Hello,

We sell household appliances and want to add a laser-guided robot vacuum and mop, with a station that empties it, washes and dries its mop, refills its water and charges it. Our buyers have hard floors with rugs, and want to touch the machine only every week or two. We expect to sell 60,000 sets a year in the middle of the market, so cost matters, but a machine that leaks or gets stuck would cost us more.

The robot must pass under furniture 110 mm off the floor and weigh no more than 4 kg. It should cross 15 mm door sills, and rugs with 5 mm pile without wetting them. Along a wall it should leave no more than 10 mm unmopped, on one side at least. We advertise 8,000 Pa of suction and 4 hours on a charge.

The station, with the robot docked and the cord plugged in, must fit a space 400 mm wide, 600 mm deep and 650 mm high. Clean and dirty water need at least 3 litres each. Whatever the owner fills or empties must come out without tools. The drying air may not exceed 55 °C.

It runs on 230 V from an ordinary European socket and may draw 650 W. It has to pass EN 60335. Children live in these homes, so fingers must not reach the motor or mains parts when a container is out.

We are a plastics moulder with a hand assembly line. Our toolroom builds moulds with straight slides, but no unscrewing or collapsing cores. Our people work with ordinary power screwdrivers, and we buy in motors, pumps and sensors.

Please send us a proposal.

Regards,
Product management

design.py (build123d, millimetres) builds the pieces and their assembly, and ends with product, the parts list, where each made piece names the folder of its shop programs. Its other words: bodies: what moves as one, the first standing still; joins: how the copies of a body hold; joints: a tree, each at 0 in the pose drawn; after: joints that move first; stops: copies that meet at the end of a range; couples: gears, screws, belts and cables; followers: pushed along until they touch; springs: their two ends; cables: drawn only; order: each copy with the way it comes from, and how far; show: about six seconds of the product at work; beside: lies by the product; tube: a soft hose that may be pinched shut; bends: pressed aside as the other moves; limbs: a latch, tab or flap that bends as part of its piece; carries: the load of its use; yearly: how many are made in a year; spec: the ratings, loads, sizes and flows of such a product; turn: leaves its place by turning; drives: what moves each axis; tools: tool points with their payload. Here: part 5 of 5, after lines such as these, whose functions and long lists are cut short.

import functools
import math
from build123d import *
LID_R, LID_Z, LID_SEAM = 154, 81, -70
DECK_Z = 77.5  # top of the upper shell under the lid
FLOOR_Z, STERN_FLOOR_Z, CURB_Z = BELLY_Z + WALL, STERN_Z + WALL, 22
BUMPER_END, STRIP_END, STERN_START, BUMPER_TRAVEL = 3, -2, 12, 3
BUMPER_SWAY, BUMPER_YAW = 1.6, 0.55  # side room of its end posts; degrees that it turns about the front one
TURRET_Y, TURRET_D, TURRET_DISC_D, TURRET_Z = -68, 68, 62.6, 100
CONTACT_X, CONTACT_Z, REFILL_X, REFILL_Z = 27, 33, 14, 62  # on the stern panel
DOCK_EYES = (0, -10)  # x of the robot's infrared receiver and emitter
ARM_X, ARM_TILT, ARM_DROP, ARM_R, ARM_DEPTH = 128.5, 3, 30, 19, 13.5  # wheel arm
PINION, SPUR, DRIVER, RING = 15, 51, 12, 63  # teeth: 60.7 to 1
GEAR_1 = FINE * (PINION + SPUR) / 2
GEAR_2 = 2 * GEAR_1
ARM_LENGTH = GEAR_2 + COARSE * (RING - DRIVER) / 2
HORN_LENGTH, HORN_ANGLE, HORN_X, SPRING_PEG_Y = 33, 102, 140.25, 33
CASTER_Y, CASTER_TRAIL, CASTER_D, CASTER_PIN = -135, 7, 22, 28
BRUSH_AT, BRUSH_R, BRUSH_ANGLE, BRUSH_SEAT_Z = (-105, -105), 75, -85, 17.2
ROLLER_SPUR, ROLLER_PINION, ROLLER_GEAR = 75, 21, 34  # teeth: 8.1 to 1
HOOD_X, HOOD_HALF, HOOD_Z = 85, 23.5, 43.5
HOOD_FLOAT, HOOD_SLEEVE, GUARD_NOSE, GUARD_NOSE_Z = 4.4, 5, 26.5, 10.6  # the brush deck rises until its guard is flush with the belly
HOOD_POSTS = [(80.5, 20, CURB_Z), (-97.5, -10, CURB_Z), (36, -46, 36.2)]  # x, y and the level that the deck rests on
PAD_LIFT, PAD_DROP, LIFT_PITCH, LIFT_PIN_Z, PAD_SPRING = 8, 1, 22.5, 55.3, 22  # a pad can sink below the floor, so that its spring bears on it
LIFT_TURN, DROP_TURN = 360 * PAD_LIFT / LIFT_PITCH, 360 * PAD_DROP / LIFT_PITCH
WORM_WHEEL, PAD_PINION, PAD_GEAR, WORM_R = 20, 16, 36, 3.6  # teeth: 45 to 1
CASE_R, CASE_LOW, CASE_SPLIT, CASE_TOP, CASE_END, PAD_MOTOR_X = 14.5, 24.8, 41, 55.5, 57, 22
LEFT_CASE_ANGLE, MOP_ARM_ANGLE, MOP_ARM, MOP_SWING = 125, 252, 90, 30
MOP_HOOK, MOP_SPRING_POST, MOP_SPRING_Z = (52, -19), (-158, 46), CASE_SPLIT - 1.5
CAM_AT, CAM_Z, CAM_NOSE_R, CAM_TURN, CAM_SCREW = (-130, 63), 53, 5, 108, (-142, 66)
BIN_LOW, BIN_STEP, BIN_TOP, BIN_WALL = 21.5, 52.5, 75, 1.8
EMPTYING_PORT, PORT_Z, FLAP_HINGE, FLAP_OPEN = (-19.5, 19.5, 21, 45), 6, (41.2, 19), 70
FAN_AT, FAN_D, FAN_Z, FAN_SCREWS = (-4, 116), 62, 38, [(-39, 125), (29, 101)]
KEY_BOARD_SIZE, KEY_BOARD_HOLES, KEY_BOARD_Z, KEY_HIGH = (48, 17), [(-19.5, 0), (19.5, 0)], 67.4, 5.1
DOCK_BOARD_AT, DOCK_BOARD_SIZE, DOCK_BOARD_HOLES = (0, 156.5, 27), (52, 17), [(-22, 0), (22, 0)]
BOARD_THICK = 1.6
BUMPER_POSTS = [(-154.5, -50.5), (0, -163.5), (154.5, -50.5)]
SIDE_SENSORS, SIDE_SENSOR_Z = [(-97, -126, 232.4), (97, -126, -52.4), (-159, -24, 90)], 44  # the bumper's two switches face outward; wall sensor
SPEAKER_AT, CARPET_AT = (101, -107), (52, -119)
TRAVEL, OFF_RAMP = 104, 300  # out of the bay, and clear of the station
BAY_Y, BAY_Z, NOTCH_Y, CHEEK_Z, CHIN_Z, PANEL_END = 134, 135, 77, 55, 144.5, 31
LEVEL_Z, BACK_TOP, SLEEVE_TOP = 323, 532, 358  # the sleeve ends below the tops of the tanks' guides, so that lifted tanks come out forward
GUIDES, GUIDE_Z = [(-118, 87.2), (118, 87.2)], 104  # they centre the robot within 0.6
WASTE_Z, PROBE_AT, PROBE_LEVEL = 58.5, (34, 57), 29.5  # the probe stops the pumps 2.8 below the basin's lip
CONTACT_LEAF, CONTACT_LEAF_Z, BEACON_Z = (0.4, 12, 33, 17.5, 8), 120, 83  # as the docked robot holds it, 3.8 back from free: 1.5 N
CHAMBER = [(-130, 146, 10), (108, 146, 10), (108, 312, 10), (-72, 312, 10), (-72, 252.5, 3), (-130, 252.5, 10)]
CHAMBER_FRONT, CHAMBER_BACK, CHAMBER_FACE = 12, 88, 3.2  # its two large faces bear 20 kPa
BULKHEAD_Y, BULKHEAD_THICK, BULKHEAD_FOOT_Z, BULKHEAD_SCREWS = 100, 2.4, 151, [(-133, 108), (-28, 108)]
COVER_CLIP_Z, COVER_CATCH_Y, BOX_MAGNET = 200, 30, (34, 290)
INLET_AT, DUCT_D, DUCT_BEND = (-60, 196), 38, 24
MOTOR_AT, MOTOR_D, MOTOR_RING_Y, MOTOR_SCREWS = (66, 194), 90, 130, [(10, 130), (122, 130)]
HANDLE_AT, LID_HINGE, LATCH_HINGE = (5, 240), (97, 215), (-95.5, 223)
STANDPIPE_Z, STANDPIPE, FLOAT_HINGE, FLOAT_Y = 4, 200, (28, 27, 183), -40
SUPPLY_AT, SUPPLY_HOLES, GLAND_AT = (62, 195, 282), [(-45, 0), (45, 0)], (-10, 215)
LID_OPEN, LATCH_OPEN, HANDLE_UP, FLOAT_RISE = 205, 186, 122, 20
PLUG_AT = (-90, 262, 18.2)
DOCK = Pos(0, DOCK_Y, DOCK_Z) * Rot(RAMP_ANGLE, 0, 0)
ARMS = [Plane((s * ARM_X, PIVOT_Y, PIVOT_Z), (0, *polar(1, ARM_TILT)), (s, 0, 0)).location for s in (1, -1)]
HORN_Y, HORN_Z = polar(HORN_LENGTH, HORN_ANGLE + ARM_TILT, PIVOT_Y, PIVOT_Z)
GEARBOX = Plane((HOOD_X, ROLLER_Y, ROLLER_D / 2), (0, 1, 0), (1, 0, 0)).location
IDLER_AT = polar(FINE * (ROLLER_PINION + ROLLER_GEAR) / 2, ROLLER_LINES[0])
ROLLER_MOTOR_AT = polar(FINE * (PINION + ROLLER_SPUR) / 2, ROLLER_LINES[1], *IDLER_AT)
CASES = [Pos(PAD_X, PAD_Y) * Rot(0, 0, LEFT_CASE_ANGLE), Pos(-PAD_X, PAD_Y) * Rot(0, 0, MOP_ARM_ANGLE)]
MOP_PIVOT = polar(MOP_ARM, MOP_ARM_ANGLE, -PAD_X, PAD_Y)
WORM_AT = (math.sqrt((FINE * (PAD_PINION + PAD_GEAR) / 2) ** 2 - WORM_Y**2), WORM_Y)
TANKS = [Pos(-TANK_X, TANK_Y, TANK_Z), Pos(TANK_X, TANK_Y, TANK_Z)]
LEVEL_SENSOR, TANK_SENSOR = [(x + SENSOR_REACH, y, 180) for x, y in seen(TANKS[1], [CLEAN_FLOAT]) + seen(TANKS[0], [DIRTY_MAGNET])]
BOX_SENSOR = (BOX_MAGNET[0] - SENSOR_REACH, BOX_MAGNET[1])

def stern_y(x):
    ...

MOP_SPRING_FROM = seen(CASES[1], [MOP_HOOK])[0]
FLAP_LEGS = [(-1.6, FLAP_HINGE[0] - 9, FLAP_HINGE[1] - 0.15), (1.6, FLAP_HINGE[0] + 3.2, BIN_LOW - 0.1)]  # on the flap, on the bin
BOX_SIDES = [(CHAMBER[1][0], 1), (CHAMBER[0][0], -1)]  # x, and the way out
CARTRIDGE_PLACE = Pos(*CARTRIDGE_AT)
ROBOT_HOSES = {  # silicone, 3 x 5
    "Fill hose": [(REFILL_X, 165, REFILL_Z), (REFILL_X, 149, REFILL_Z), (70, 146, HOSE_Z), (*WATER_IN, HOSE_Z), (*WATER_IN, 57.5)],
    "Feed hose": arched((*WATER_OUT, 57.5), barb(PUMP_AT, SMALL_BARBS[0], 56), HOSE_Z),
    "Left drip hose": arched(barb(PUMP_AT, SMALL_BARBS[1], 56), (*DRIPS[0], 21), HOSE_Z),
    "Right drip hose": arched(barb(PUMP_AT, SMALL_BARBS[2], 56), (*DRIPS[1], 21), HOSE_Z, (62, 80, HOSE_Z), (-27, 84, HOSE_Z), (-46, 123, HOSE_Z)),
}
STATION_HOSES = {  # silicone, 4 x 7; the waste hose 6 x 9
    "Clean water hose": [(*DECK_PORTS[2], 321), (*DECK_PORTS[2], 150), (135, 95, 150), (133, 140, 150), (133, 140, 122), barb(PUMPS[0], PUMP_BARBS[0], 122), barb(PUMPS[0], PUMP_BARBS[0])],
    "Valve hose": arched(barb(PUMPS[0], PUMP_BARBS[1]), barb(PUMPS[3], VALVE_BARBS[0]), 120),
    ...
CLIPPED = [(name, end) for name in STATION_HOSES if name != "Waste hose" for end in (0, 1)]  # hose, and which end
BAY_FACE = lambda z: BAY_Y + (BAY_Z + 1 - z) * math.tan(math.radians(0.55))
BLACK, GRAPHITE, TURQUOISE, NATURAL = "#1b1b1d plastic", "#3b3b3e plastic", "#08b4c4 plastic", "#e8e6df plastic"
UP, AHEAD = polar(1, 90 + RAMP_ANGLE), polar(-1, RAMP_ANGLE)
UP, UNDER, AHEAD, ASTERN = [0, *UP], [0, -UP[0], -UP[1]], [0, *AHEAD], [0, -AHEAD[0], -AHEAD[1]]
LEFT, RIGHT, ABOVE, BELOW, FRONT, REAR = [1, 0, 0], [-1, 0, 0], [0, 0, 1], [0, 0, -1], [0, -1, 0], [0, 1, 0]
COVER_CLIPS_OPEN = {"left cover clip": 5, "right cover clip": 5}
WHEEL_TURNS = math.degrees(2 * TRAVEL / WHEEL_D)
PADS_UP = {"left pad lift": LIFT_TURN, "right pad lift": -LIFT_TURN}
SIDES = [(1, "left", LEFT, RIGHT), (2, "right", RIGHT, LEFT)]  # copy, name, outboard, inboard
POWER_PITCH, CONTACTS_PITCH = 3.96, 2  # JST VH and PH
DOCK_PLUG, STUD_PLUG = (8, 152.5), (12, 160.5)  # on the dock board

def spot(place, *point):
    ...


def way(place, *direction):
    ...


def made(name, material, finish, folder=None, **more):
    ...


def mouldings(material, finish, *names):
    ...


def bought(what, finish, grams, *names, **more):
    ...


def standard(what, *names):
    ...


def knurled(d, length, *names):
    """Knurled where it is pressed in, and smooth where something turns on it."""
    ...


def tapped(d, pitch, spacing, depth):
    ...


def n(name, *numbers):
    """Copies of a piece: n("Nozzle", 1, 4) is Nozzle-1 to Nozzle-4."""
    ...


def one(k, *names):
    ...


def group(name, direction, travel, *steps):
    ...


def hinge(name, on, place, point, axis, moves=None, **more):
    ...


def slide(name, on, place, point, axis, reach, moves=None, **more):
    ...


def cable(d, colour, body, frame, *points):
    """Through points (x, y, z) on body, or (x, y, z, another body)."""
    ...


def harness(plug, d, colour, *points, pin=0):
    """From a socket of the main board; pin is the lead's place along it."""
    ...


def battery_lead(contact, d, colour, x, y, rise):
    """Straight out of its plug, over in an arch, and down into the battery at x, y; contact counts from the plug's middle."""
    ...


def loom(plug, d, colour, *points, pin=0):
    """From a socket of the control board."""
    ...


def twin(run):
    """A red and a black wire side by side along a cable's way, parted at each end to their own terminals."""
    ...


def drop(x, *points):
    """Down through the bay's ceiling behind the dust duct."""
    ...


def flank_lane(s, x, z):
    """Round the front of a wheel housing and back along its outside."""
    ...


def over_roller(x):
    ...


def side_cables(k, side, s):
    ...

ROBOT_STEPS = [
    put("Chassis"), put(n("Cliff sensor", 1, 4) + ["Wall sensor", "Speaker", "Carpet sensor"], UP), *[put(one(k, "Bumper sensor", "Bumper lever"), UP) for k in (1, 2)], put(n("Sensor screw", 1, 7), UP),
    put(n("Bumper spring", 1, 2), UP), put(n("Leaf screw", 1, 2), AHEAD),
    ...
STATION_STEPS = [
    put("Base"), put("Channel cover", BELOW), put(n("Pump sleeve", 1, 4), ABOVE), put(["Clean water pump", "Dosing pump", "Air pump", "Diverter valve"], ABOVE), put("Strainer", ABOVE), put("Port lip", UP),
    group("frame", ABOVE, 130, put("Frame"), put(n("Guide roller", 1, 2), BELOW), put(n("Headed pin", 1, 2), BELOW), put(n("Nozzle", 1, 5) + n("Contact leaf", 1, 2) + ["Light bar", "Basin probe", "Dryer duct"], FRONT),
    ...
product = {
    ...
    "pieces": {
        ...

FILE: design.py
        **made("Bumper spring", "stainless spring steel 301", "stainless steel", flexible=True), **made("Contact leaf", "phosphor bronze", "nickel", flexible=True),
        **mouldings("stainless steel 304", "stainless steel", "Wheel spring", "Pad spring", "Mop spring"),
        **mouldings("FR4", "green", "Main board", "Key board", "Dock board"), **made("Control board", "FR4", "black"),
        **standard("TAPPING 2.9x9.5", "Frame screw", "Dryer screw", "Bulkhead screw", "Spindle screw", "Strap screw", "Deck screw", "Sleeve screw", "Rear screw", "Housing screw", "Hood screw",
                   "Pad case screw", "Water tank screw", "Battery screw", "Shell screw", "Laser screw"),
        **standard("TAPPING 2.9x13", "Fan screw"),
        **standard("TAPPING 2.2x6.5", "Contact screw", "Control board screw", "Supply screw", "Arm screw", "Plate screw", "Gear case screw", "Pad cover screw", "Lift sensor screw", "Cam cap screw",
                   "Main board screw", "Dock board screw", "Camera screw", "Sensor screw", "Leaf screw", "Key board screw", "Arm sensor screw", "Bumper screw", "Level sensor screw",
                   "Box sensor screw", "Stern panel screw"),
        **standard("ISO7045 M2.5x5", "Motor screw"), **standard("ISO7045 M3x6", "Brush motor screw"),  # both set with thread lock
        **knurled(3, 14, "First gear pin"), **knurled(3, 22, "Second gear pin"), **knurled(3, CASTER_PIN, "Caster pin"), **knurled(3, 16, "Roller pin", "Idler pin"), **knurled(2, 14, "Lift pin"),
        **knurled(2.5, 52, "Lid pin"), **knurled(2, 44, "Latch pin"), **knurled(2, 36, "Flap pin"), **knurled(2, 10, "Float pin"), **knurled(2, 20, "Worm wheel pin"),
        **standard("MAGNET 6x2", "Panel magnet", "Lid magnet", "Box magnet", "Tank magnet"), **standard("MAGNET 4x3", "Pad magnet"), **standard("LED 5", "Beacon"),
        **bought("washer 3.2 x 9 x 0.8", "zinc steel", 0.35, "Hood washer"),
        **bought("stainless torsion spring, wire 0.4, 3.6 across, 8 coils", "stainless steel", 0.1, "Flap spring", flexible=True, material="stainless spring steel 301"),
        **bought("rotary shaft seal 10 x 15 x 3, two FKM lips with a garter spring", "black rubber", 0.5, "Drag seal", material="rubber FKM"),
        **bought("spring band hose clip 7", "stainless steel", 0.4, "Hose clip", flexible=True, material="stainless spring steel 301"),
        **bought("spring band hose clip 9", "stainless steel", 0.5, "Waste hose clip", flexible=True, material="stainless spring steel 301"),
        **bought("sintered bronze bush 5 x 8 x 10", "bronze", 2.1, "Bush", material="sintered bronze"), **bought("sintered bronze bush 5 x 8 x 4", "bronze", 0.8, "Pivot bush", material="sintered bronze"),
        **bought("stainless ball bearing S688-2RS 8 x 16 x 5", "stainless steel", 2, "Roller bearing outer", "Roller bearing inner"),
        **bought("stainless ball bearing S6702-2RS 15 x 21 x 4", "stainless steel", 1.7, "Pad bearing outer", "Pad bearing inner"),
        **bought("silicone bellows cup 8 x 8", "#77797b rubber", 0.2, "Refill cup", material="silicone"),
        **bought("brass worm, module 0.6, one start", "brass", 2, "Worm", material="brass C360"),
        **bought(name := "DC motor RF-500 14.4 V 5 W with knurled shaft and two-channel 8-pole Hall encoder", "steel", 42, "Wheel motor", threads=tapped(2.5, 0.45, 17, 3.5)), **bought(name, "copper", 18, "Wheel rotor"),
        **bought(name := "DC motor RS-385 14.4 V 12 W with knurled shaft", "steel", 55, "Roller motor", threads=tapped(2.5, 0.45, 17, 3.5)), **bought(name, "copper", 25, "Roller rotor"),
        **bought(name := "DC motor RS-370 14.4 V 7 W", "steel", 36, "Pad motor"), **bought(name, "copper", 16, "Pad rotor"),
        **bought(name := "DC geared motor 25GA-310 50:1 14.4 V 2 W", "steel", 58, "Brush motor", threads=tapped(3, 0.5, 17, -4.5)), **bought(name, "steel", 1.5, "Brush shaft"),
        **bought(name := "DC geared motor GM12-N20 298:1 12 V 1.5 W", "brass", 10, "Cam motor"), **bought(name, "steel", 0.65, "Cam shaft"),
        **bought(name := "laser distance sensor, class 1, 5 V 2 W, with motor and belt", BLACK, 105, "Laser base"), **bought(name, "#10d0e0 plastic", 55, "Laser head"),
        **bought(name := "brushless fan motor 8000 Pa 14.4 V 60 W", BLACK, 150, "Fan housing"), **bought(name, NATURAL, 25, "Fan impeller"),
        **bought(name := "vacuum motor 230 V 600 W, class II, with thermal cut-out", "zinc steel", 620, "Emptying motor"), **bought(name, "copper", 280, "Emptying rotor"),
        **bought("lithium-ion battery 4S2P 18650, 14.4 V 5200 mAh, with protection board, thermistor and socket", "#2a5db0 plastic", 410, "Battery"),
        **bought("camera module with lamp and two line lasers, USB, 5 V 1.5 W", "#8e8e8e plastic", 35, "Camera"),
        **bought("infrared reflex sensor module 3.3 V", "#1d5c34 plastic", 1.5, "Cliff sensor", "Lift sensor", "Arm sensor"), **bought("side-looking infrared distance sensor module 3.3 V", "#1d5c34 plastic", 2, "Wall sensor"),
        **bought("Hall switch module 3.3 V", "#1d5c34 plastic", 1.5, "Level sensor", "Tank sensor", "Box sensor"),
        **bought("infrared receiver 38 kHz 3.3 V in a 5 mm holder", BLACK, 0.6, "Receiver"), **bought("water probe with two stainless electrodes", GRAPHITE, 2, "Basin probe"),
        **bought(name := "lever microswitch D2F on a carrier board", BLACK, 1.2, "Bumper sensor"), **bought(name, "steel", 0.1, "Bumper lever", flexible=True, material="stainless spring steel 301"),
        **bought(name := "lever microswitch D2F", BLACK, 0.6, "Drop switch"), **bought(name, "steel", 0.1, "Drop lever", flexible=True, material="stainless spring steel 301"),
        **bought("speaker 23 mm 8 ohm 1 W", BLACK, 6, "Speaker"), **bought("ultrasonic carpet sensor 10 mm", "aluminium", 2, "Carpet sensor"),
        **bought("infrared filter glass 8 x 2.2", "#401018 clear", 0.2, "Dock window", material="acrylic"),
        **bought("pleated filter H11 75 x 42 x 10", "white", 8, "Bin filter"), **bought("foam filter disc 64 x 6", "#c8c8c4 foam", 2, "Motor filter", material="foam"),
        **bought("fleece dust bag 1.6 l, class E10, with collar", "#c4c4c0 clear", 25, "Dust bag", material="fabric"),
        **bought("two-channel peristaltic pump 12 V 2 W", NATURAL, 38, "Mop pump"), **bought("check valve 8 mm with barb", GRAPHITE, 1, "Refill valve"),
        **bought("peristaltic pump 24 V 5 W", NATURAL, 85, "Clean water pump"), **bought("peristaltic dosing pump 24 V 3 W", NATURAL, 80, "Dosing pump"),
        **bought("diaphragm vacuum pump 24 V 5 W, relieved at 12 kPa", "steel", 70, "Air pump"), **bought("3-way solenoid valve 24 V 3 W", "brass", 60, "Diverter valve"),
        **bought("PTC air heater with blower 24 V 30 W, with thermostat and thermal fuse", GRAPHITE, 95, "Dryer"),
        **bought("enclosed power supply 230 V to 24 V 80 W, class II, with fuse", "#d0d0d0 plastic", 190, "Supply"),
        **bought("self-closing tank valve 14 mm", GRAPHITE, 4, "Tank valve"), **bought("magnet float in its cage", GRAPHITE, 12, "Level float"),
        **bought("silicone slit valve 7 mm", "#c060b0 rubber", 0.2, "Cartridge valve", material="silicone"), **bought("probe coupling with barb", GRAPHITE, 0.6, "Cartridge coupling"),
        **standard("GLAND M12", "Gland"), **bought("gland lock nut M12 x 1.5", BLACK, 1, "Gland nut", threads=[{"male": False, "d": 12, "pitch": 1.5, "from": [0, 0, 0], "to": [0, 0, 4]}]),
        **bought("mains plug CEE 7/17 230 V", BLACK, 30, "Plug"),
        **{name: {"bought": "silicone hose 3 x 5", "material": "silicone", "finish": "#e0d8dc rubber", "tube": 5} for name in ROBOT_HOSES},
        **{name: {"bought": "silicone hose 4 x 7", "material": "silicone", "tube": 7, "finish": {"Detergent hose": "#7a3a78", "Clean water hose": "#3a7890"}.get(name, "#77706c") + " rubber"} for name in STATION_HOSES},
        "Waste hose": {"bought": "silicone hose 6 x 9", "material": "silicone", "tube": 9, "finish": "#77706c rubber"},
    },
    "bodies": {
        "station": ["Base-1"],
        "robot": one(1, "Chassis", "Left wheel housing", "Right wheel housing", "Brush motor", "Stern panel",
                     "Pad case", "Drag seal", "Worm wheel pin", "Pad motor", "Pad cover", "Lift sensor", "Lift sensor screw", "Mop spring", "Cam motor", "Cam motor cap", "Cam cap screw", "Fan duct",
                     "Filter gasket", "Fan ring", "Fan housing", "Water tank", "Water tank lid", "Small pump sleeve", "Mop pump", "Refill valve", *ROBOT_HOSES, "Battery", "Battery pad", "Battery cover", "Main board", "Dock board",
                     "Camera", "Wall sensor", "Speaker", "Carpet sensor", "Upper shell", "Key board", "Laser base", "Turret guard", "Turret disc", "Keypad", "Front cover")
        + [c for name, count in {"Housing screw": 6, "Wheel spring": 2, "Drop switch": 2, "Drop lever": 2, "Brush motor screw": 2, "Hood screw": 3, "Hood washer": 3, "Stern panel screw": 2, "Dock window": 2, "Pad case screw": 2,
                                 "Pad bearing outer": 2, "Pad cover screw": 3, "Fan screw": 2, "Water tank screw": 2, "Battery screw": 2, "Main board screw": 4, "Dock board screw": 2, "Camera screw": 2, "Cliff sensor": 4,
                                 "Bumper sensor": 2, "Bumper lever": 2, "Sensor screw": 7, "Bumper spring": 2, "Leaf screw": 2, "Shell screw": 8, "Charging stud": 2, "Key board screw": 2, "Arm sensor": 2, "Arm sensor screw": 2,
                                 "Laser screw": 4, "Lid magnet": 3}.items() for c in n(name, 1, count)] + ["Headed pin-5"],
        "brush deck": one(1, "Roller hood", "Roller guard", "Scraper", "Throat seal", "End cap", "Roller gear plate", "Roller bearing outer", "Idler pin", "Roller motor", "Roller gear case")
        + n("Plate screw", 1, 2) + n("Gear case screw", 1, 3) + n("Motor screw", 5, 6),
        **{f"{side} {name}": copies for k, side, _, _ in SIDES for name, copies in {
            "suspension": [f"{side.title()} wheel arm-1", f"Headed pin-{k + 2}", *one(k, "Wheel motor", "First gear pin", "Second gear pin", "Arm cover"), *n("Motor screw", 2 * k - 1, 2 * k), *n("Arm screw", 3 * k - 2, 3 * k)],
            "wheel": one(k, "Wheel", "Tyre", "Bush"), "second gear": one(k, "Second gear"), "first gear": one(k, "First gear"), "wheel rotor": one(k, "Wheel rotor", "Pinion"),
            "pad": [f"{side.title()} pad gear-1", f"Pad spring-{k}", *n("Pad bearing inner", 2 * k - 1, 2 * k)], "pad lift": one(k, "Pad spindle", "Lift pin", "Pad magnet", "Pad carrier", "Spindle screw", "Mop pad"),
            "worm wheel": one(k, "Worm wheel"), "pad rotor": one(k, "Pad rotor", "Worm"), "guide": one(k, "Guide roller")}.items()},
        "mop arm": ["Mop arm-1", *one(2, "Drag seal", "Worm wheel pin", "Pad motor", "Pad cover", "Lift sensor", "Lift sensor screw"), *n("Pad bearing outer", 3, 4), *n("Pad cover screw", 4, 6), *n("Pivot bush", 1, 2)],
        "arm cam": one(1, "Arm cam", "Cam shaft"),
        "caster": one(1, "Caster fork", "Caster pin") + ["Headed pin-6"], "caster wheel": ["Caster wheel-1"],
        "side brush": one(1, "Side brush", "Brush shaft"),
        "roller": one(1, "Roller tube", "Roller sleeve", "Drive plug", "Idle plug", "Roller pin", "Roller gear", "Drive dog", "Roller bearing inner"), "roller idler": ["Roller idler-1"], "roller rotor": ["Roller rotor-1", "Pinion-3"],
        "laser": ["Laser head-1"], "fan": ["Fan impeller-1"], "emptying fan": ["Emptying rotor-1"],
        "bumper": ["Bumper-1", "Sensor window-1", *n("Bumper keeper", 1, 3), *n("Bumper screw", 1, 3)],
        "top lid": ["Top lid-1", *n("Lid magnet", 4, 6)], "bin": one(1, "Bin", "Bin lid", "Bin filter", "Flap pin", "Flap spring"), "flap": one(1, "Emptying flap", "Flap seal"),
        "dust box": one(1, "Dust chamber", "Motor filter", "Dust bag", "Box magnet"), "dust cover": one(1, "Chamber cover", "Chamber seal"),
        "front panel": ["Front panel-1", *n("Panel magnet", 1, 3)], "cartridge": one(1, "Cartridge", "Cartridge front", "Filler cap", "Cartridge valve"),
        "dirty tank": one(1, "Dirty tank", "Tank magnet", "Float seat", "Float bracket", "Float pin") + n("Standpipe", 1, 2), "float": ["Float-1"],
        "clean tank": ["Clean tank-1", "Tank valve-1", "Level float-1"],
        **{f"{kind} {name}": copies for k, kind in ((1, "dirty"), (2, "clean")) for name, copies in {
            "lid": [f"{kind.title()} tank lid-1", *one(k, "Lid seal", "Lid pin", "Latch pin"), *n("Handle pin", 2 * k - 1, 2 * k)], "latch": one(k, "Tank latch"), "handle": one(k, "Tank handle")}.items()},
    },
    "joins": [[a if a[-1].isdigit() else a + "-1", b if b[-1].isdigit() else b + "-1", how] for how, pairs in {
        "weld": [("Channel cover", "Base"), ("Left duct half", "Right duct half"), ("Cartridge front", "Cartridge"), ("Water tank lid", "Water tank"), ("Fan duct", "Chassis")],
        "snap": [("Ramp", "Base"), ("Roller guard", "Roller hood"), ("Front cover", "Upper shell"), ("Bin lid", "Bin")],
        "stake": [(f"{side.title()} wheel housing", f"Drop switch-{k}") for k, side, _, _ in SIDES],
        "rests": [("Wash tray", "Base"), ("Strainer", "Base")],
        "magnet": [(f"Spindle screw-{k}", f"Pad magnet-{k}") for k in (1, 2)],
        "clamp": [("Motor ring", "Motor strap"), ("Waste hose clip", "Waste hose"), *[(f"Hose clip-{k}", name) for k, (name, _) in enumerate(CLIPPED, 1)]],
        "glue": [("Light bar", "Frame"), ("Beacon", "Frame"), ("Receiver", "Frame"), ("Basin probe", "Frame"), ("Dryer duct", "Frame"), ("Port lip", "Base"), ("Level float", "Clean tank"), ("Exhaust filter", "Rear cover"), ("Sensor window", "Bumper"), ("Turret disc", "Turret guard"), ("Filter gasket", "Fan duct"), ("Fan ring", "Fan duct"),
                 ("Battery pad", "Chassis"), ("Speaker", "Chassis"), ("Carpet sensor", "Chassis"), ("Left duct half", "Base"), ("Float bracket", "Standpipe"), ("Tank valve", "Clean tank"), ("Motor seal", "Emptying motor"),
                 ("Cartridge coupling", "Bulkhead"), ("Chamber seal", "Chamber cover"), ("Lid seal-1", "Dirty tank lid"), ("Lid seal-2", "Clean tank lid"), ("Flap seal", "Emptying flap"), ("Scraper", "Roller guard"),
                 ("Drive plug", "Roller tube"), ("Idle plug", "Roller tube"), ("Roller bearing outer", "Roller gear plate"), ("Refill valve", "Stern panel"), *[(c, "Stern panel") for c in n("Dock window", 1, 2)],
                 ("Box magnet", "Dust chamber"), ("Tank magnet", "Dirty tank"), ("Panel magnet-6", "Frame"), *[(c, "Tank deck") for c in n("Panel magnet", 4, 5)],
                 *[(c, "Dirty tank") for c in n("Standpipe", 1, 2)], *[(c, "Frame") for c in n("Nozzle", 1, 5)], *[(c, "Bulkhead") for c in n("Dust seal", 1, 2)], *[one(k, "Pad magnet", "Pad carrier") for k in (1, 2)],
                 *[one(k, "Mop pad", "Pad carrier") for k in (1, 2)],  # they cling to glued hook tape and peel off for washing
                 *[(c, holder) for name, first, holder in (("Panel magnet", 1, "Front panel"), ("Lid magnet", 1, "Upper shell"), ("Lid magnet", 4, "Top lid")) for c in n(name, first, first + 2)]],
        "press": [*[(c, "Frame") for c in n("Headed pin", 1, 2)], *[(c, "Base") for c in n("Pump sleeve", 1, 4)], *[(c, "Tank deck") for c in n("Port seal", 1, 3)],
                  *zip(["Clean water pump", "Dosing pump", "Air pump", "Diverter valve"], n("Pump sleeve", 1, 4)), ("Motor filter", "Dust chamber"), ("Dust bag", "Dust chamber"), ("Refill cup", "Nozzle"),
                  ("Motor ring", "Emptying motor"), ("Exhaust seal", "Emptying motor"), ("Filler cap", "Cartridge"), ("Cartridge valve", "Cartridge"), ("Float pin", "Float bracket"), ("Float seat", "Standpipe-2"),
                  *[(c, f"{kind} tank lid") for k, kind in ((1, "Dirty"), (2, "Clean")) for c in one(k, "Lid pin", "Latch pin") + n("Handle pin", 2 * k - 1, 2 * k)],
                  *[pair for k, side, case in ((1, "Left", "Pad case"), (2, "Right", "Mop arm")) for pair in [
                      one(k, "Pinion", "Wheel rotor"), one(k, "First gear pin", "Arm cover"), one(k, "Second gear pin", "Arm cover"), one(k, "Bush", "Wheel"), one(k, "Tyre", "Wheel"), (f"Headed pin-{k + 2}", f"{side} wheel arm"),
                      (f"Drag seal-{k}", case), (f"Pad bearing outer-{2 * k - 1}", case), (f"Pad bearing outer-{2 * k}", f"Pad cover-{k}"), (f"Worm wheel pin-{k}", case),
                      *[(c, f"{side} pad gear") for c in n("Pad bearing inner", 2 * k - 1, 2 * k)], one(k, "Lift pin", "Pad spindle"), one(k, "Worm", "Pad rotor"),
                      (f"Pivot bush-{k}", "Mop arm"), (f"Charging stud-{k}", "Stern panel"), one(k, "Bumper lever", "Bumper sensor"), one(k, "Drop lever", "Drop switch")]],
                  ("Caster pin", "Caster fork"), ("Headed pin-6", "Caster fork"), ("Side brush", "Brush shaft"), ("Roller sleeve", "Roller tube"), ("Roller pin", "Idle plug"), ("Drive dog", "Roller gear"), ("Throat seal", "Roller hood"), ("Flap pin", "Bin"),
                  ("Roller gear", "Roller bearing inner"), ("Idler pin", "Roller gear plate"), ("Pinion-3", "Roller rotor"), ("Headed pin-5", "Chassis"), ("Arm cam", "Cam shaft"),
                  ("Small pump sleeve", "Chassis"), ("Mop pump", "Small pump sleeve"),
                  *[(name, end) for name, ends in {
                      "Fill hose": ("Refill valve", "Water tank lid"), "Feed hose": ("Water tank lid", "Mop pump"), "Left drip hose": ("Mop pump", "Chassis"), "Right drip hose": ("Mop pump", "Chassis"),
                      "Clean water hose": ("Tank deck", "Clean water pump"), "Valve hose": ("Clean water pump", "Diverter valve"), "Refill hose": ("Diverter valve", "Nozzle-1"), "Wash hose": ("Diverter valve", "Nozzle-2"),
                      "Detergent hose": ("Cartridge coupling", "Dosing pump"), "Dosing hose": ("Dosing pump", "Nozzle-3"), "Waste hose": ("Tank deck", "Strainer"), "Air hose": ("Tank deck", "Air pump"),
                      "Vent hose": ("Air pump", "Nozzle-4"), "Drain hose": ("Tank deck", "Nozzle-5")}.items() for end in ends]],
    }.items() for a, b in pairs],
    "joints": [
        slide("travel", "station", DOCK, (0, 0, 0), AHEAD, OFF_RAMP, "robot", loose=True, after=PADS_UP),  # the robot drives out on its wheels, over the chocks, and then goes anywhere
        *[joint for (k, side, out, _), arm, case, carrier in zip(SIDES, ARMS, CASES, ("robot", "mop arm")) for joint in (
            hinge(f"{side} suspension", "robot", DOCK * arm, (0, 0, 0), RIGHT, range=[0, ARM_DROP], lifted=True),
            hinge(f"{side} wheel", f"{side} suspension", DOCK * arm, (ARM_LENGTH, 0, -14), LEFT),
            hinge(f"{side} second gear", f"{side} suspension", DOCK * arm, (GEAR_2, 0, 0), LEFT),
            hinge(f"{side} first gear", f"{side} suspension", DOCK * arm, (GEAR_1, 0, 7), LEFT),
            hinge(f"{side} wheel rotor", f"{side} suspension", DOCK * arm, (0, 0, 0), LEFT),
            hinge(f"{side} pad", carrier, DOCK * case, (0, 0, 40), UP),
            {"name": f"{side} pad lift", "type": "screw", "on": f"{side} pad", "moves": f"{side} pad lift", "at": spot(DOCK * case, 0, 0, 50), "axis": UP,
             "pitch": LIFT_PITCH if k == 1 else -LIFT_PITCH, "range": [-DROP_TURN, LIFT_TURN] if k == 1 else [-LIFT_TURN, DROP_TURN]},
            hinge(f"{side} worm wheel", carrier, DOCK * case, (*WORM_AT, 38), UP),
            hinge(f"{side} pad rotor", carrier, DOCK * case, (PAD_MOTOR_X, 0, CASE_SPLIT), way(DOCK * case, -1, 0, 0)),
            hinge(f"{side} guide", "station", Pos(), (*GUIDES[k - 1], GUIDE_Z + 7), ABOVE))],
        hinge("mop arm", "robot", DOCK, (*MOP_PIVOT, 31), UP, range=[0, MOP_SWING]),
        hinge("arm cam", "robot", DOCK, (*CAM_AT, CAM_Z), UP, range=[0, CAM_TURN]),
        hinge("caster", "robot", DOCK, (0, CASTER_Y, 35), UP), hinge("caster wheel", "caster", DOCK, (0, CASTER_Y - CASTER_TRAIL, CASTER_D / 2), LEFT),
        hinge("side brush", "robot", DOCK, (*BRUSH_AT, BRUSH_SEAT_Z), UP),
        slide("brush deck", "robot", DOCK, HOOD_POSTS[0], UP, HOOD_FLOAT, holds_by="load"),  # sills and carpet lift it, and its weight brings it down
        hinge("roller", "brush deck", DOCK * GEARBOX, (0, 0, 3), LEFT), hinge("roller idler", "brush deck", DOCK * GEARBOX, (*IDLER_AT, 11), LEFT), hinge("roller rotor", "brush deck", DOCK * GEARBOX, (*ROLLER_MOTOR_AT, 0), LEFT),
        hinge("laser", "robot", DOCK, (0, TURRET_Y, 72), UP), hinge("fan", "robot", DOCK, (*FAN_AT, FAN_Z + 24), UP),
        hinge("emptying fan", "station", Pos(), (MOTOR_AT[0], 150, MOTOR_AT[1]), REAR),
        {"name": "bumper", "type": "turn-slide", "on": "robot", "moves": "bumper", "at": spot(DOCK, *BUMPER_POSTS[1], DECK_Z), "axis": ASTERN, "about": UP,
         "range": {"slide": [0, BUMPER_TRAVEL], "turn": [-BUMPER_YAW, BUMPER_YAW]}, "after": {"bumper.slide": BUMPER_TRAVEL / 2}},
        slide("top lid", "robot", DOCK, (0, 0, LID_Z), UP, 90, loose=True, after={**PADS_UP, "travel": OFF_RAMP}),
        slide("bin", "robot", DOCK, (0, 40, BIN_STEP), UP, 70, loose=True, after={**PADS_UP, "travel": OFF_RAMP, "top lid": 90}),
        hinge("flap", "bin", DOCK, (0, *FLAP_HINGE), LEFT, range=[0, FLAP_OPEN], holds_by="load"),
        slide("front panel", "station", Pos(), (0, 0, 230), FRONT, 160, loose=True),
        slide("cartridge", "station", CARTRIDGE_PLACE, (0, 110, 0), FRONT, 135, comes_out=True, after={"front panel": 160}),
        slide("dust box", "station", Pos(), (0, 50, CHAMBER[0][1]), FRONT, 110, loose=True, after={"front panel": 160}),
        slide("dust cover", "dust box", Pos(), (0, CHAMBER_FRONT, 230), FRONT, 40, loose=True, after={"front panel": 160, **COVER_CLIPS_OPEN}),
        *[joint for k, kind in ((1, "dirty"), (2, "clean")) for joint in (
            slide(f"{kind} tank", "station", TANKS[k - 1], (0, 0, 0), ABOVE, 235, comes_out=True),
            hinge(f"{kind} lid", f"{kind} tank", TANKS[k - 1], (0, *LID_HINGE), RIGHT, range=[0, LID_OPEN], after={f"{kind} tank": 235, f"{kind} latch": 60}, holds_by="hand"),
            hinge(f"{kind} latch", f"{kind} lid", TANKS[k - 1], (0, *LATCH_HINGE), RIGHT, range=[0, LATCH_OPEN], after={f"{kind} tank": 235}, holds_by=[f"Tank latch-{k}", f"{kind.title()} tank-1"]),  # past centre against the lid's seal
            hinge(f"{kind} handle", f"{kind} lid", TANKS[k - 1], (0, *HANDLE_AT), LEFT, range=[0, HANDLE_UP], holds_by="hand"))],
        hinge("float", "dirty tank", TANKS[0], FLOAT_HINGE, RIGHT, range=[0, FLOAT_RISE], holds_by="load"),
    ],
    "limbs": [{"name": name, "of": "Chamber cover-1", "box": [[x + 2.6 * s - 2.4, CHAMBER_FRONT + 0.5, COVER_CLIP_Z - 7], [x + 2.6 * s + 2.4, COVER_CATCH_Y + 8, COVER_CLIP_Z + 7]],
               "at": [x + 2.6 * s, CHAMBER_FRONT + 0.5, COVER_CLIP_Z], "axis": [0, 0, -s], "range": [0, turn]} for (name, turn), (x, s) in zip(COVER_CLIPS_OPEN.items(), BOX_SIDES)],
    "stops": [
        {"joint": "brush deck", "at": 0, "between": ["Roller hood-1", "Chassis-1"]}, {"joint": "brush deck", "at": HOOD_FLOAT, "between": ["Roller hood-1", "Hood washer-1"]},
        *[{"joint": f"{side} suspension", "at": at, "between": [f"{side.title()} wheel arm-1", f"{side.title()} wheel housing-1"]} for _, side, _, _ in SIDES for at in (0, ARM_DROP)],
        *[{"joint": "bumper.slide", "at": at, "between": ["Bumper-1", "Upper shell-1"]} for at in (0, BUMPER_TRAVEL)],
        {"joint": "mop arm", "at": MOP_SWING, "between": ["Mop arm-1", "Chassis-1"]},
        *[{"joint": f"{side} pad lift", "at": out[0] * turn, "between": [f"Lift pin-{k}", f"{side.title()} pad gear-1"]} for k, side, out, _ in SIDES for turn in (-DROP_TURN, LIFT_TURN)],
        {"joint": "float", "at": FLOAT_RISE, "between": ["Float-1", "Float seat-1"]},
    ],
    "couples": [
        *[couple for k, side, _, _ in SIDES for couple in (
            {"follows": f"{side} second gear", "drive": f"{side} wheel", "ratio": RING / DRIVER, "between": one(k, "Second gear", "Wheel")},
            {"follows": f"{side} first gear", "drive": f"{side} second gear", "ratio": -SPUR / PINION, "between": one(k, "First gear", "Second gear")},
            {"follows": f"{side} wheel rotor", "drive": f"{side} first gear", "ratio": -SPUR / PINION, "between": one(k, "Pinion", "First gear")},
            {"follows": f"{side} worm wheel", "drive": f"{side} pad", "ratio": -PAD_GEAR / PAD_PINION, "between": [f"Worm wheel-{k}", f"{side.title()} pad gear-1"]},
            {"follows": f"{side} pad rotor", "drive": f"{side} worm wheel", "ratio": WORM_WHEEL, "between": one(k, "Worm", "Worm wheel")})],
        {"follows": "roller idler", "drive": "roller", "ratio": -ROLLER_GEAR / ROLLER_PINION, "between": ["Roller idler-1", "Roller gear-1"]},
        {"follows": "roller rotor", "drive": "roller idler", "ratio": -ROLLER_SPUR / PINION, "between": ["Pinion-3", "Roller idler-1"]},
    ],
    "followers": [{"joint": "mop arm", "between": ["Pad cover-2", "Arm cam-1"], "toward": 1}],
    "springs": [
        *[{"copy": f"Wheel spring-{k}", "from": [f"{side} suspension", spot(DOCK, out[0] * HORN_X, HORN_Y, HORN_Z)], "to": ["robot", spot(DOCK, out[0] * HORN_X, SPRING_PEG_Y, HORN_Z)]} for k, side, out, _ in SIDES],
        *[{"copy": f"Pad spring-{k}", "from": [f"{side} pad lift", spot(DOCK * CASES[k - 1], 0, 0, 28)], "to": [f"{side} pad", spot(DOCK * CASES[k - 1], 0, 0, 50)]} for k, side, _, _ in SIDES],
        {"copy": "Mop spring-1", "from": ["robot", spot(DOCK, *MOP_SPRING_POST, MOP_SPRING_Z)], "to": ["mop arm", spot(DOCK, *MOP_SPRING_FROM, MOP_SPRING_Z)]},
        {"copy": "Flap spring-1", "from": ["flap", spot(DOCK, *FLAP_LEGS[0])], "to": ["bin", spot(DOCK, *FLAP_LEGS[1])]},
    ],
    "bends": [["Throat seal-1", "Bin-1"]] + [pair for k, side, _, _ in SIDES for pair in (
        [f"Bumper spring-{k}", "Bumper-1"], [f"Bumper lever-{k}", "Bumper-1"], [f"Drop lever-{k}", f"{side.title()} wheel arm-1"], [f"Contact leaf-{k}", f"Charging stud-{k}"])],
    "drives": [
        *[drive for k, side, _, _ in SIDES for drive in (
            {"joint": f"{side} wheel", "by": one(k, "Wheel motor", "Wheel rotor"), "rated": 0.15, "peak": 0.7, "speed": 492},
            {"joint": f"{side} pad", "by": one(k, "Pad motor", "Pad rotor"), "rated": 0.15, "peak": 0.33, "speed": 1080})],  # its bridge limits it to 1 A
        {"joint": "roller", "by": one(1, "Roller motor", "Roller rotor"), "rated": 0.06, "peak": 0.28, "speed": 7200},  # its bridge limits it to 3.3 A
        {"joint": "side brush", "by": one(1, "Brush motor", "Brush shaft"), "rated": 0.03, "peak": 0.12, "speed": 1080},
        {"joint": "arm cam", "by": one(1, "Cam motor", "Cam shaft"), "rated": 0.12, "peak": 0.3, "speed": 180},
        {"joint": "laser", "by": one(1, "Laser base", "Laser head"), "rated": 0.005, "peak": 0.01, "speed": 1800},
        {"joint": "fan", "by": one(1, "Fan housing", "Fan impeller"), "rated": 0.015, "peak": 0.02, "speed": 150000},
        {"joint": "emptying fan", "by": one(1, "Emptying motor", "Emptying rotor"), "rated": 0.12, "peak": 0.3, "speed": 180000},
    ],
    "carries": [{"on": ["Clean tank-1"], "newtons": 40}, {"on": ["Dirty tank-1"], "newtons": 35}],  # their water
    "tools": [{"on": "Bin-1", "at": spot(DOCK, 0, 40, 45), "payload_kg": 0.2}],
    # Robot rails: battery 14.4 V, 12 A fused, over two contacts and two AWG 18 wires a pole, for all motors; behind the power latch 5 V 3 A for the Linux module, laser, camera and speaker, and 3.3 V 0.5 A for controller, gyro, encoders and sensors.
    # The studs' 24 V feeds a charger chip (1.2 A, 16.8 V) that needs no controller, and wakes the latch. The power key wakes it too; held, it switches the robot off.
    # Wheels, pads, roller and arm cam: a current-limiting DRV8870 bridge each, encoders and sensors to the controller. Side brush (over a shunt) and pump: low-side MOSFETs. Fan: 14.4 V and a speed line. The keys stop all drives.
    # Station rails: mains 230 V, 4 A fused, for the supply and, through the relay, the emptying motor; 24 V 3.3 A for pumps, valve, dryer and charging contacts, a MOSFET each; 3.3 V for controller and sensors.
    # The station senses the robot at its contacts and takes its orders by infrared. It pumps only with the dirty tank in and the basin's probe dry, and runs its motor only with the dust box in and the dryer off.
    # Cord, emptying motor and supply have RAST 5 sockets with different coding ribs, so that each takes only its own plug.
    # Battery, drop and bumper switches, speaker, beacon and contacts have single wires; every other cable holds all the cores that its unit needs and is drawn as one
    "cables": [
        *[c for k, side, out, _ in SIDES for c in side_cables(k, side, out[0])],
        battery_lead(2, 2.2, "red", -60, -46, 8.5), battery_lead(1, 2.2, "red", -62.5, -46, 10),
        battery_lead(-1, 2.2, "black", -66.2, -51, 9), battery_lead(-2, 2.2, "black", -68, -48, 11),
        battery_lead(0, 1, "white", -64.5, -46, 11),  # thermistor
        harness("roller", 3, "black", (60, -68, 59), (45, -57, 55), (39, -47, 54), (47, -42, 52, "brush deck")),
        harness("brush", 3, "black", (-72, -116, 63), (-92, -111, 67), (-103, -107, 63), (-105, -107, BRUSH_SEAT_Z + 38)),
        harness("fan", 3, "black", (-64, -84, 63), (-74, -60, 68), (-75, 18, 66), (-65, 52, 62), (-53, 79, 61), (-40, 101, 66), (-19, 114, 65)),
        harness("cam", 3, "black", (-72, -101, 62), *flank_lane(-1, 153, 64.3), (-153, 30, 52), (-148, 55, 44), (-135, 60, 42), pin=3),
        harness("cam", 1.5, "grey", (-72, -103, 65), *flank_lane(-1, 150, 66.5), (-149, 32, 66), (-134, 50, 68), (-120, 54, 68.2)),
        harness("cam", 1.5, "grey", (-72, -105, 68), *flank_lane(-1, 147, 69), (-146, 35, 70), (-143, 64, 69), (-134.8, 74.1, 68.2), pin=-3),

        harness("right sensors", 1.5, "grey", *flank_lane(-1, 154, 59.5), (-158, -26, 55), (-159, -17, SIDE_SENSOR_Z + BOARD_THICK)),
        harness("left sensors", 1.5, "grey", (81, -114, 57), (85, -119, 48), (80, -116, 38), (62, -116, 30), (*CARPET_AT, FLOOR_Z + 7)),
        harness("pump", 3, "black", (70, -82, 62), (79, -68, 65), *over_roller(78.5), (81, 8, 68), (82, 30, 52), (82, 41, 46)),
        harness("dock", 3, "black", (68, -88, 67), *over_roller(69.5), (72.5, -16, 71), (72.5, 8, 66), (74, 28, 50), (66.5, 50, 41), (57, 75, 41), (44, 88, 47), (35, 105, 56), (27, 128, 63), (12, 149, 55), (*DOCK_PLUG, 40), (*DOCK_PLUG, DOCK_BOARD_AT[2] + BOARD_THICK)),
        *[cable(1.5, colour, "robot", DOCK, (STUD_PLUG[0] + s, STUD_PLUG[1], DOCK_BOARD_AT[2] + BOARD_THICK), (STUD_PLUG[0] + s, STUD_PLUG[1], 39), (s * 20, 160, 40), (s * 26, 161.5, 35), (s * CONTACT_X, stern_y(CONTACT_X) - 6.5, CONTACT_Z))
          for s, colour in ((1, "red"), (-1, "black"))],
        *twin(harness("speaker", 2, "black", (71, -104, 66), (92, -106, 54), (100, -107, 32), (*SPEAKER_AT, FLOOR_Z + 5))),
        harness("laser", 3, "black", (-44, -115, 58), (-28, -104, 56), (-14, -93, 56), (-10, -88, 62)),
        harness("camera", 2, "white", (-16, -130, 59), (-16, -142, 57), (-16, -151, 55)),
        harness("keys", 1.5, "white", (7, -124, 59), (0, -124, KEY_BOARD_Z)),
        loom("cord", 6, "black", (-5, 170, 249), (-7, 163, 234), (-10, 172, 218), (GLAND_AT[0], 190, GLAND_AT[1]), (GLAND_AT[0], 197, GLAND_AT[1]), (GLAND_AT[0], 227, GLAND_AT[1]), (GLAND_AT[0], 235, GLAND_AT[1]), (-10, 256, 203), (-10, 262, 170), (-10, 262, 60), (-26, 262, 24), (PLUG_AT[0] + 30, *PLUG_AT[1:])),
        loom("motor", 4, "brown", (5, 174, 264), (14, 172, 235), (19, 177, 204), (MOTOR_AT[0] - 33, 180, MOTOR_AT[1])),
        loom("supply", 3, "brown", (7, 177, 285), (SUPPLY_AT[0] - 39, 178, 285)),
        loom("24 V", 3, "red", (-38, 175, 302), (0, 176, 302), (SUPPLY_AT[0] - 39, 180, 302)),
        loom("level", 3, "grey", (-55, 172, 306), (20, 162, 311), (80, 150, 308), (91, 144, LEVEL_Z - 5.5 - BOARD_THICK)),
        loom("clean pump", 3, "black", *drop(-80, (-60, 196, 80), (80, 196, 78), (106, 190, 80), (112, 179.5, 80))),
        loom("dosing pump", 3, "black", *drop(-75, (-55, 195, 88), (-5, 196, 86), (4.5, 187.5, 86))),
        loom("air pump", 3, "black", *drop(-70, (-55, 190, 96), (-35, 181, 92))),
        loom("valve", 3, "black", *drop(-65, (-42, 195, 106), (35, 195, 105), (50, 186, 92), (57, 181, 90))),
        loom("dryer", 3, "black", *drop(-58, (-36, 195, 112), (25, 194, 112), (37, 175, 98), (36, 156, 90), (43, 150, 88))),
        *[loom("contacts", 1.5, colour, *drop(x, *way_there, *[(s * (CONTACT_X + a), y, CONTACT_LEAF_Z + b) for a, y, b in ((8, 145, 6), (8, 133, 6), (5.5, 130.5, 5), (3, 133.7, 4))]), pin=-s * CONTACTS_PITCH / 2)
          for s, x, colour, way_there in ((-1, -50, "black", [(-38, 178, 126)]), (1, -46, "red", [(-25, 195, 122), (25, 192, 122), (35, 174, 122), (35, 157, 122)]))],
        loom("receiver", 2, "grey", (-80, 172, 266), *drop(-36, (-36, 168, 114), (-27, 152, 100), (-17, 147, 86), (DOCK_EYES[1], 147, BEACON_Z), (DOCK_EYES[1], BAY_Y + 7.95, BEACON_Z))),
        loom("basin", 2, "grey", (-78, 172, 258), *drop(-32, (-12, 194, 117), (24, 190, 116), (33, 165, 84), (PROBE_AT[0], 152, 60), (PROBE_AT[0], BAY_FACE(PROBE_AT[1]) + 5.95, PROBE_AT[1]))),
        loom("tank", 3, "grey", (-72, 170, 303), (-45, 160, 308), (-42, 135, 309), (-35, 116, 311), (-35, TANK_SENSOR[1], LEVEL_Z - 5.5 - BOARD_THICK)),
        loom("box", 3, "grey", (-86, 168, 299), (-10, 162, 298), (14, 130, 295), (25, 113, 292), (27, BULKHEAD_Y + 5.5 + BOARD_THICK, BOX_SENSOR[1])),
        *twin(loom("beacon", 2, "black", *drop(-41, (-30, 160, 110), (-14, 146, 98), (-2, 148, 87), (0, BAY_Y + 7.9, BEACON_Z)))),
    ],
    "order": [s for step in STATION_STEPS + [group("robot", AHEAD, 400, *ROBOT_STEPS)] for s in (step if isinstance(step, list) else [step])],
    "show": [
        {"move": {"left pad": 360, "right pad": -360, "laser": 360}, "seconds": 1, "steady": True},
        {"move": {**PADS_UP, "laser": 540}, "seconds": 0.5},
        {"move": {"travel": TRAVEL, "left wheel": WHEEL_TURNS, "right wheel": WHEEL_TURNS, "side brush": 360, "roller": 720, "laser": 1080, "fan": 1440}, "seconds": 1.5},
        {"move": {"arm cam": CAM_TURN, "left pad": 720, "right pad": -720, "side brush": 720, "roller": 1440, "laser": 1440, "fan": 2880}, "seconds": 1},
        {"move": {"arm cam": 0, "left pad": 1080, "right pad": -1080, "side brush": 1080, "laser": 1800}, "seconds": 1},
        {"move": {"travel": 0, "left wheel": 0, "right wheel": 0, "laser": 2160}, "seconds": 1.2},
        {"move": {"left pad lift": 0, "right pad lift": 0, "emptying fan": 1440, "clean handle": 90}, "seconds": 0.6},
    ],
    "beside": ["Plug-1"],
    "spec": {"volts": 230, "watts": 650, "run_hours": 4, "hot": {"Dryer-1": 55}, "grams": 9100,  # the robot's 3.5 kg and an estimated 5.6 kg for the dry station
             "flows": [{"of": "air", "in": spot(DOCK, 0, 33, 14), "out": [INLET_AT[0], CHAMBER_BACK - 9, INLET_AT[1]], "bore": 18},
                       {"of": "air", "in": spot(DOCK, 0, -3, HOOD_Z + 1), "out": spot(DOCK, 0, 40, 45), "bore": 12}]},
}
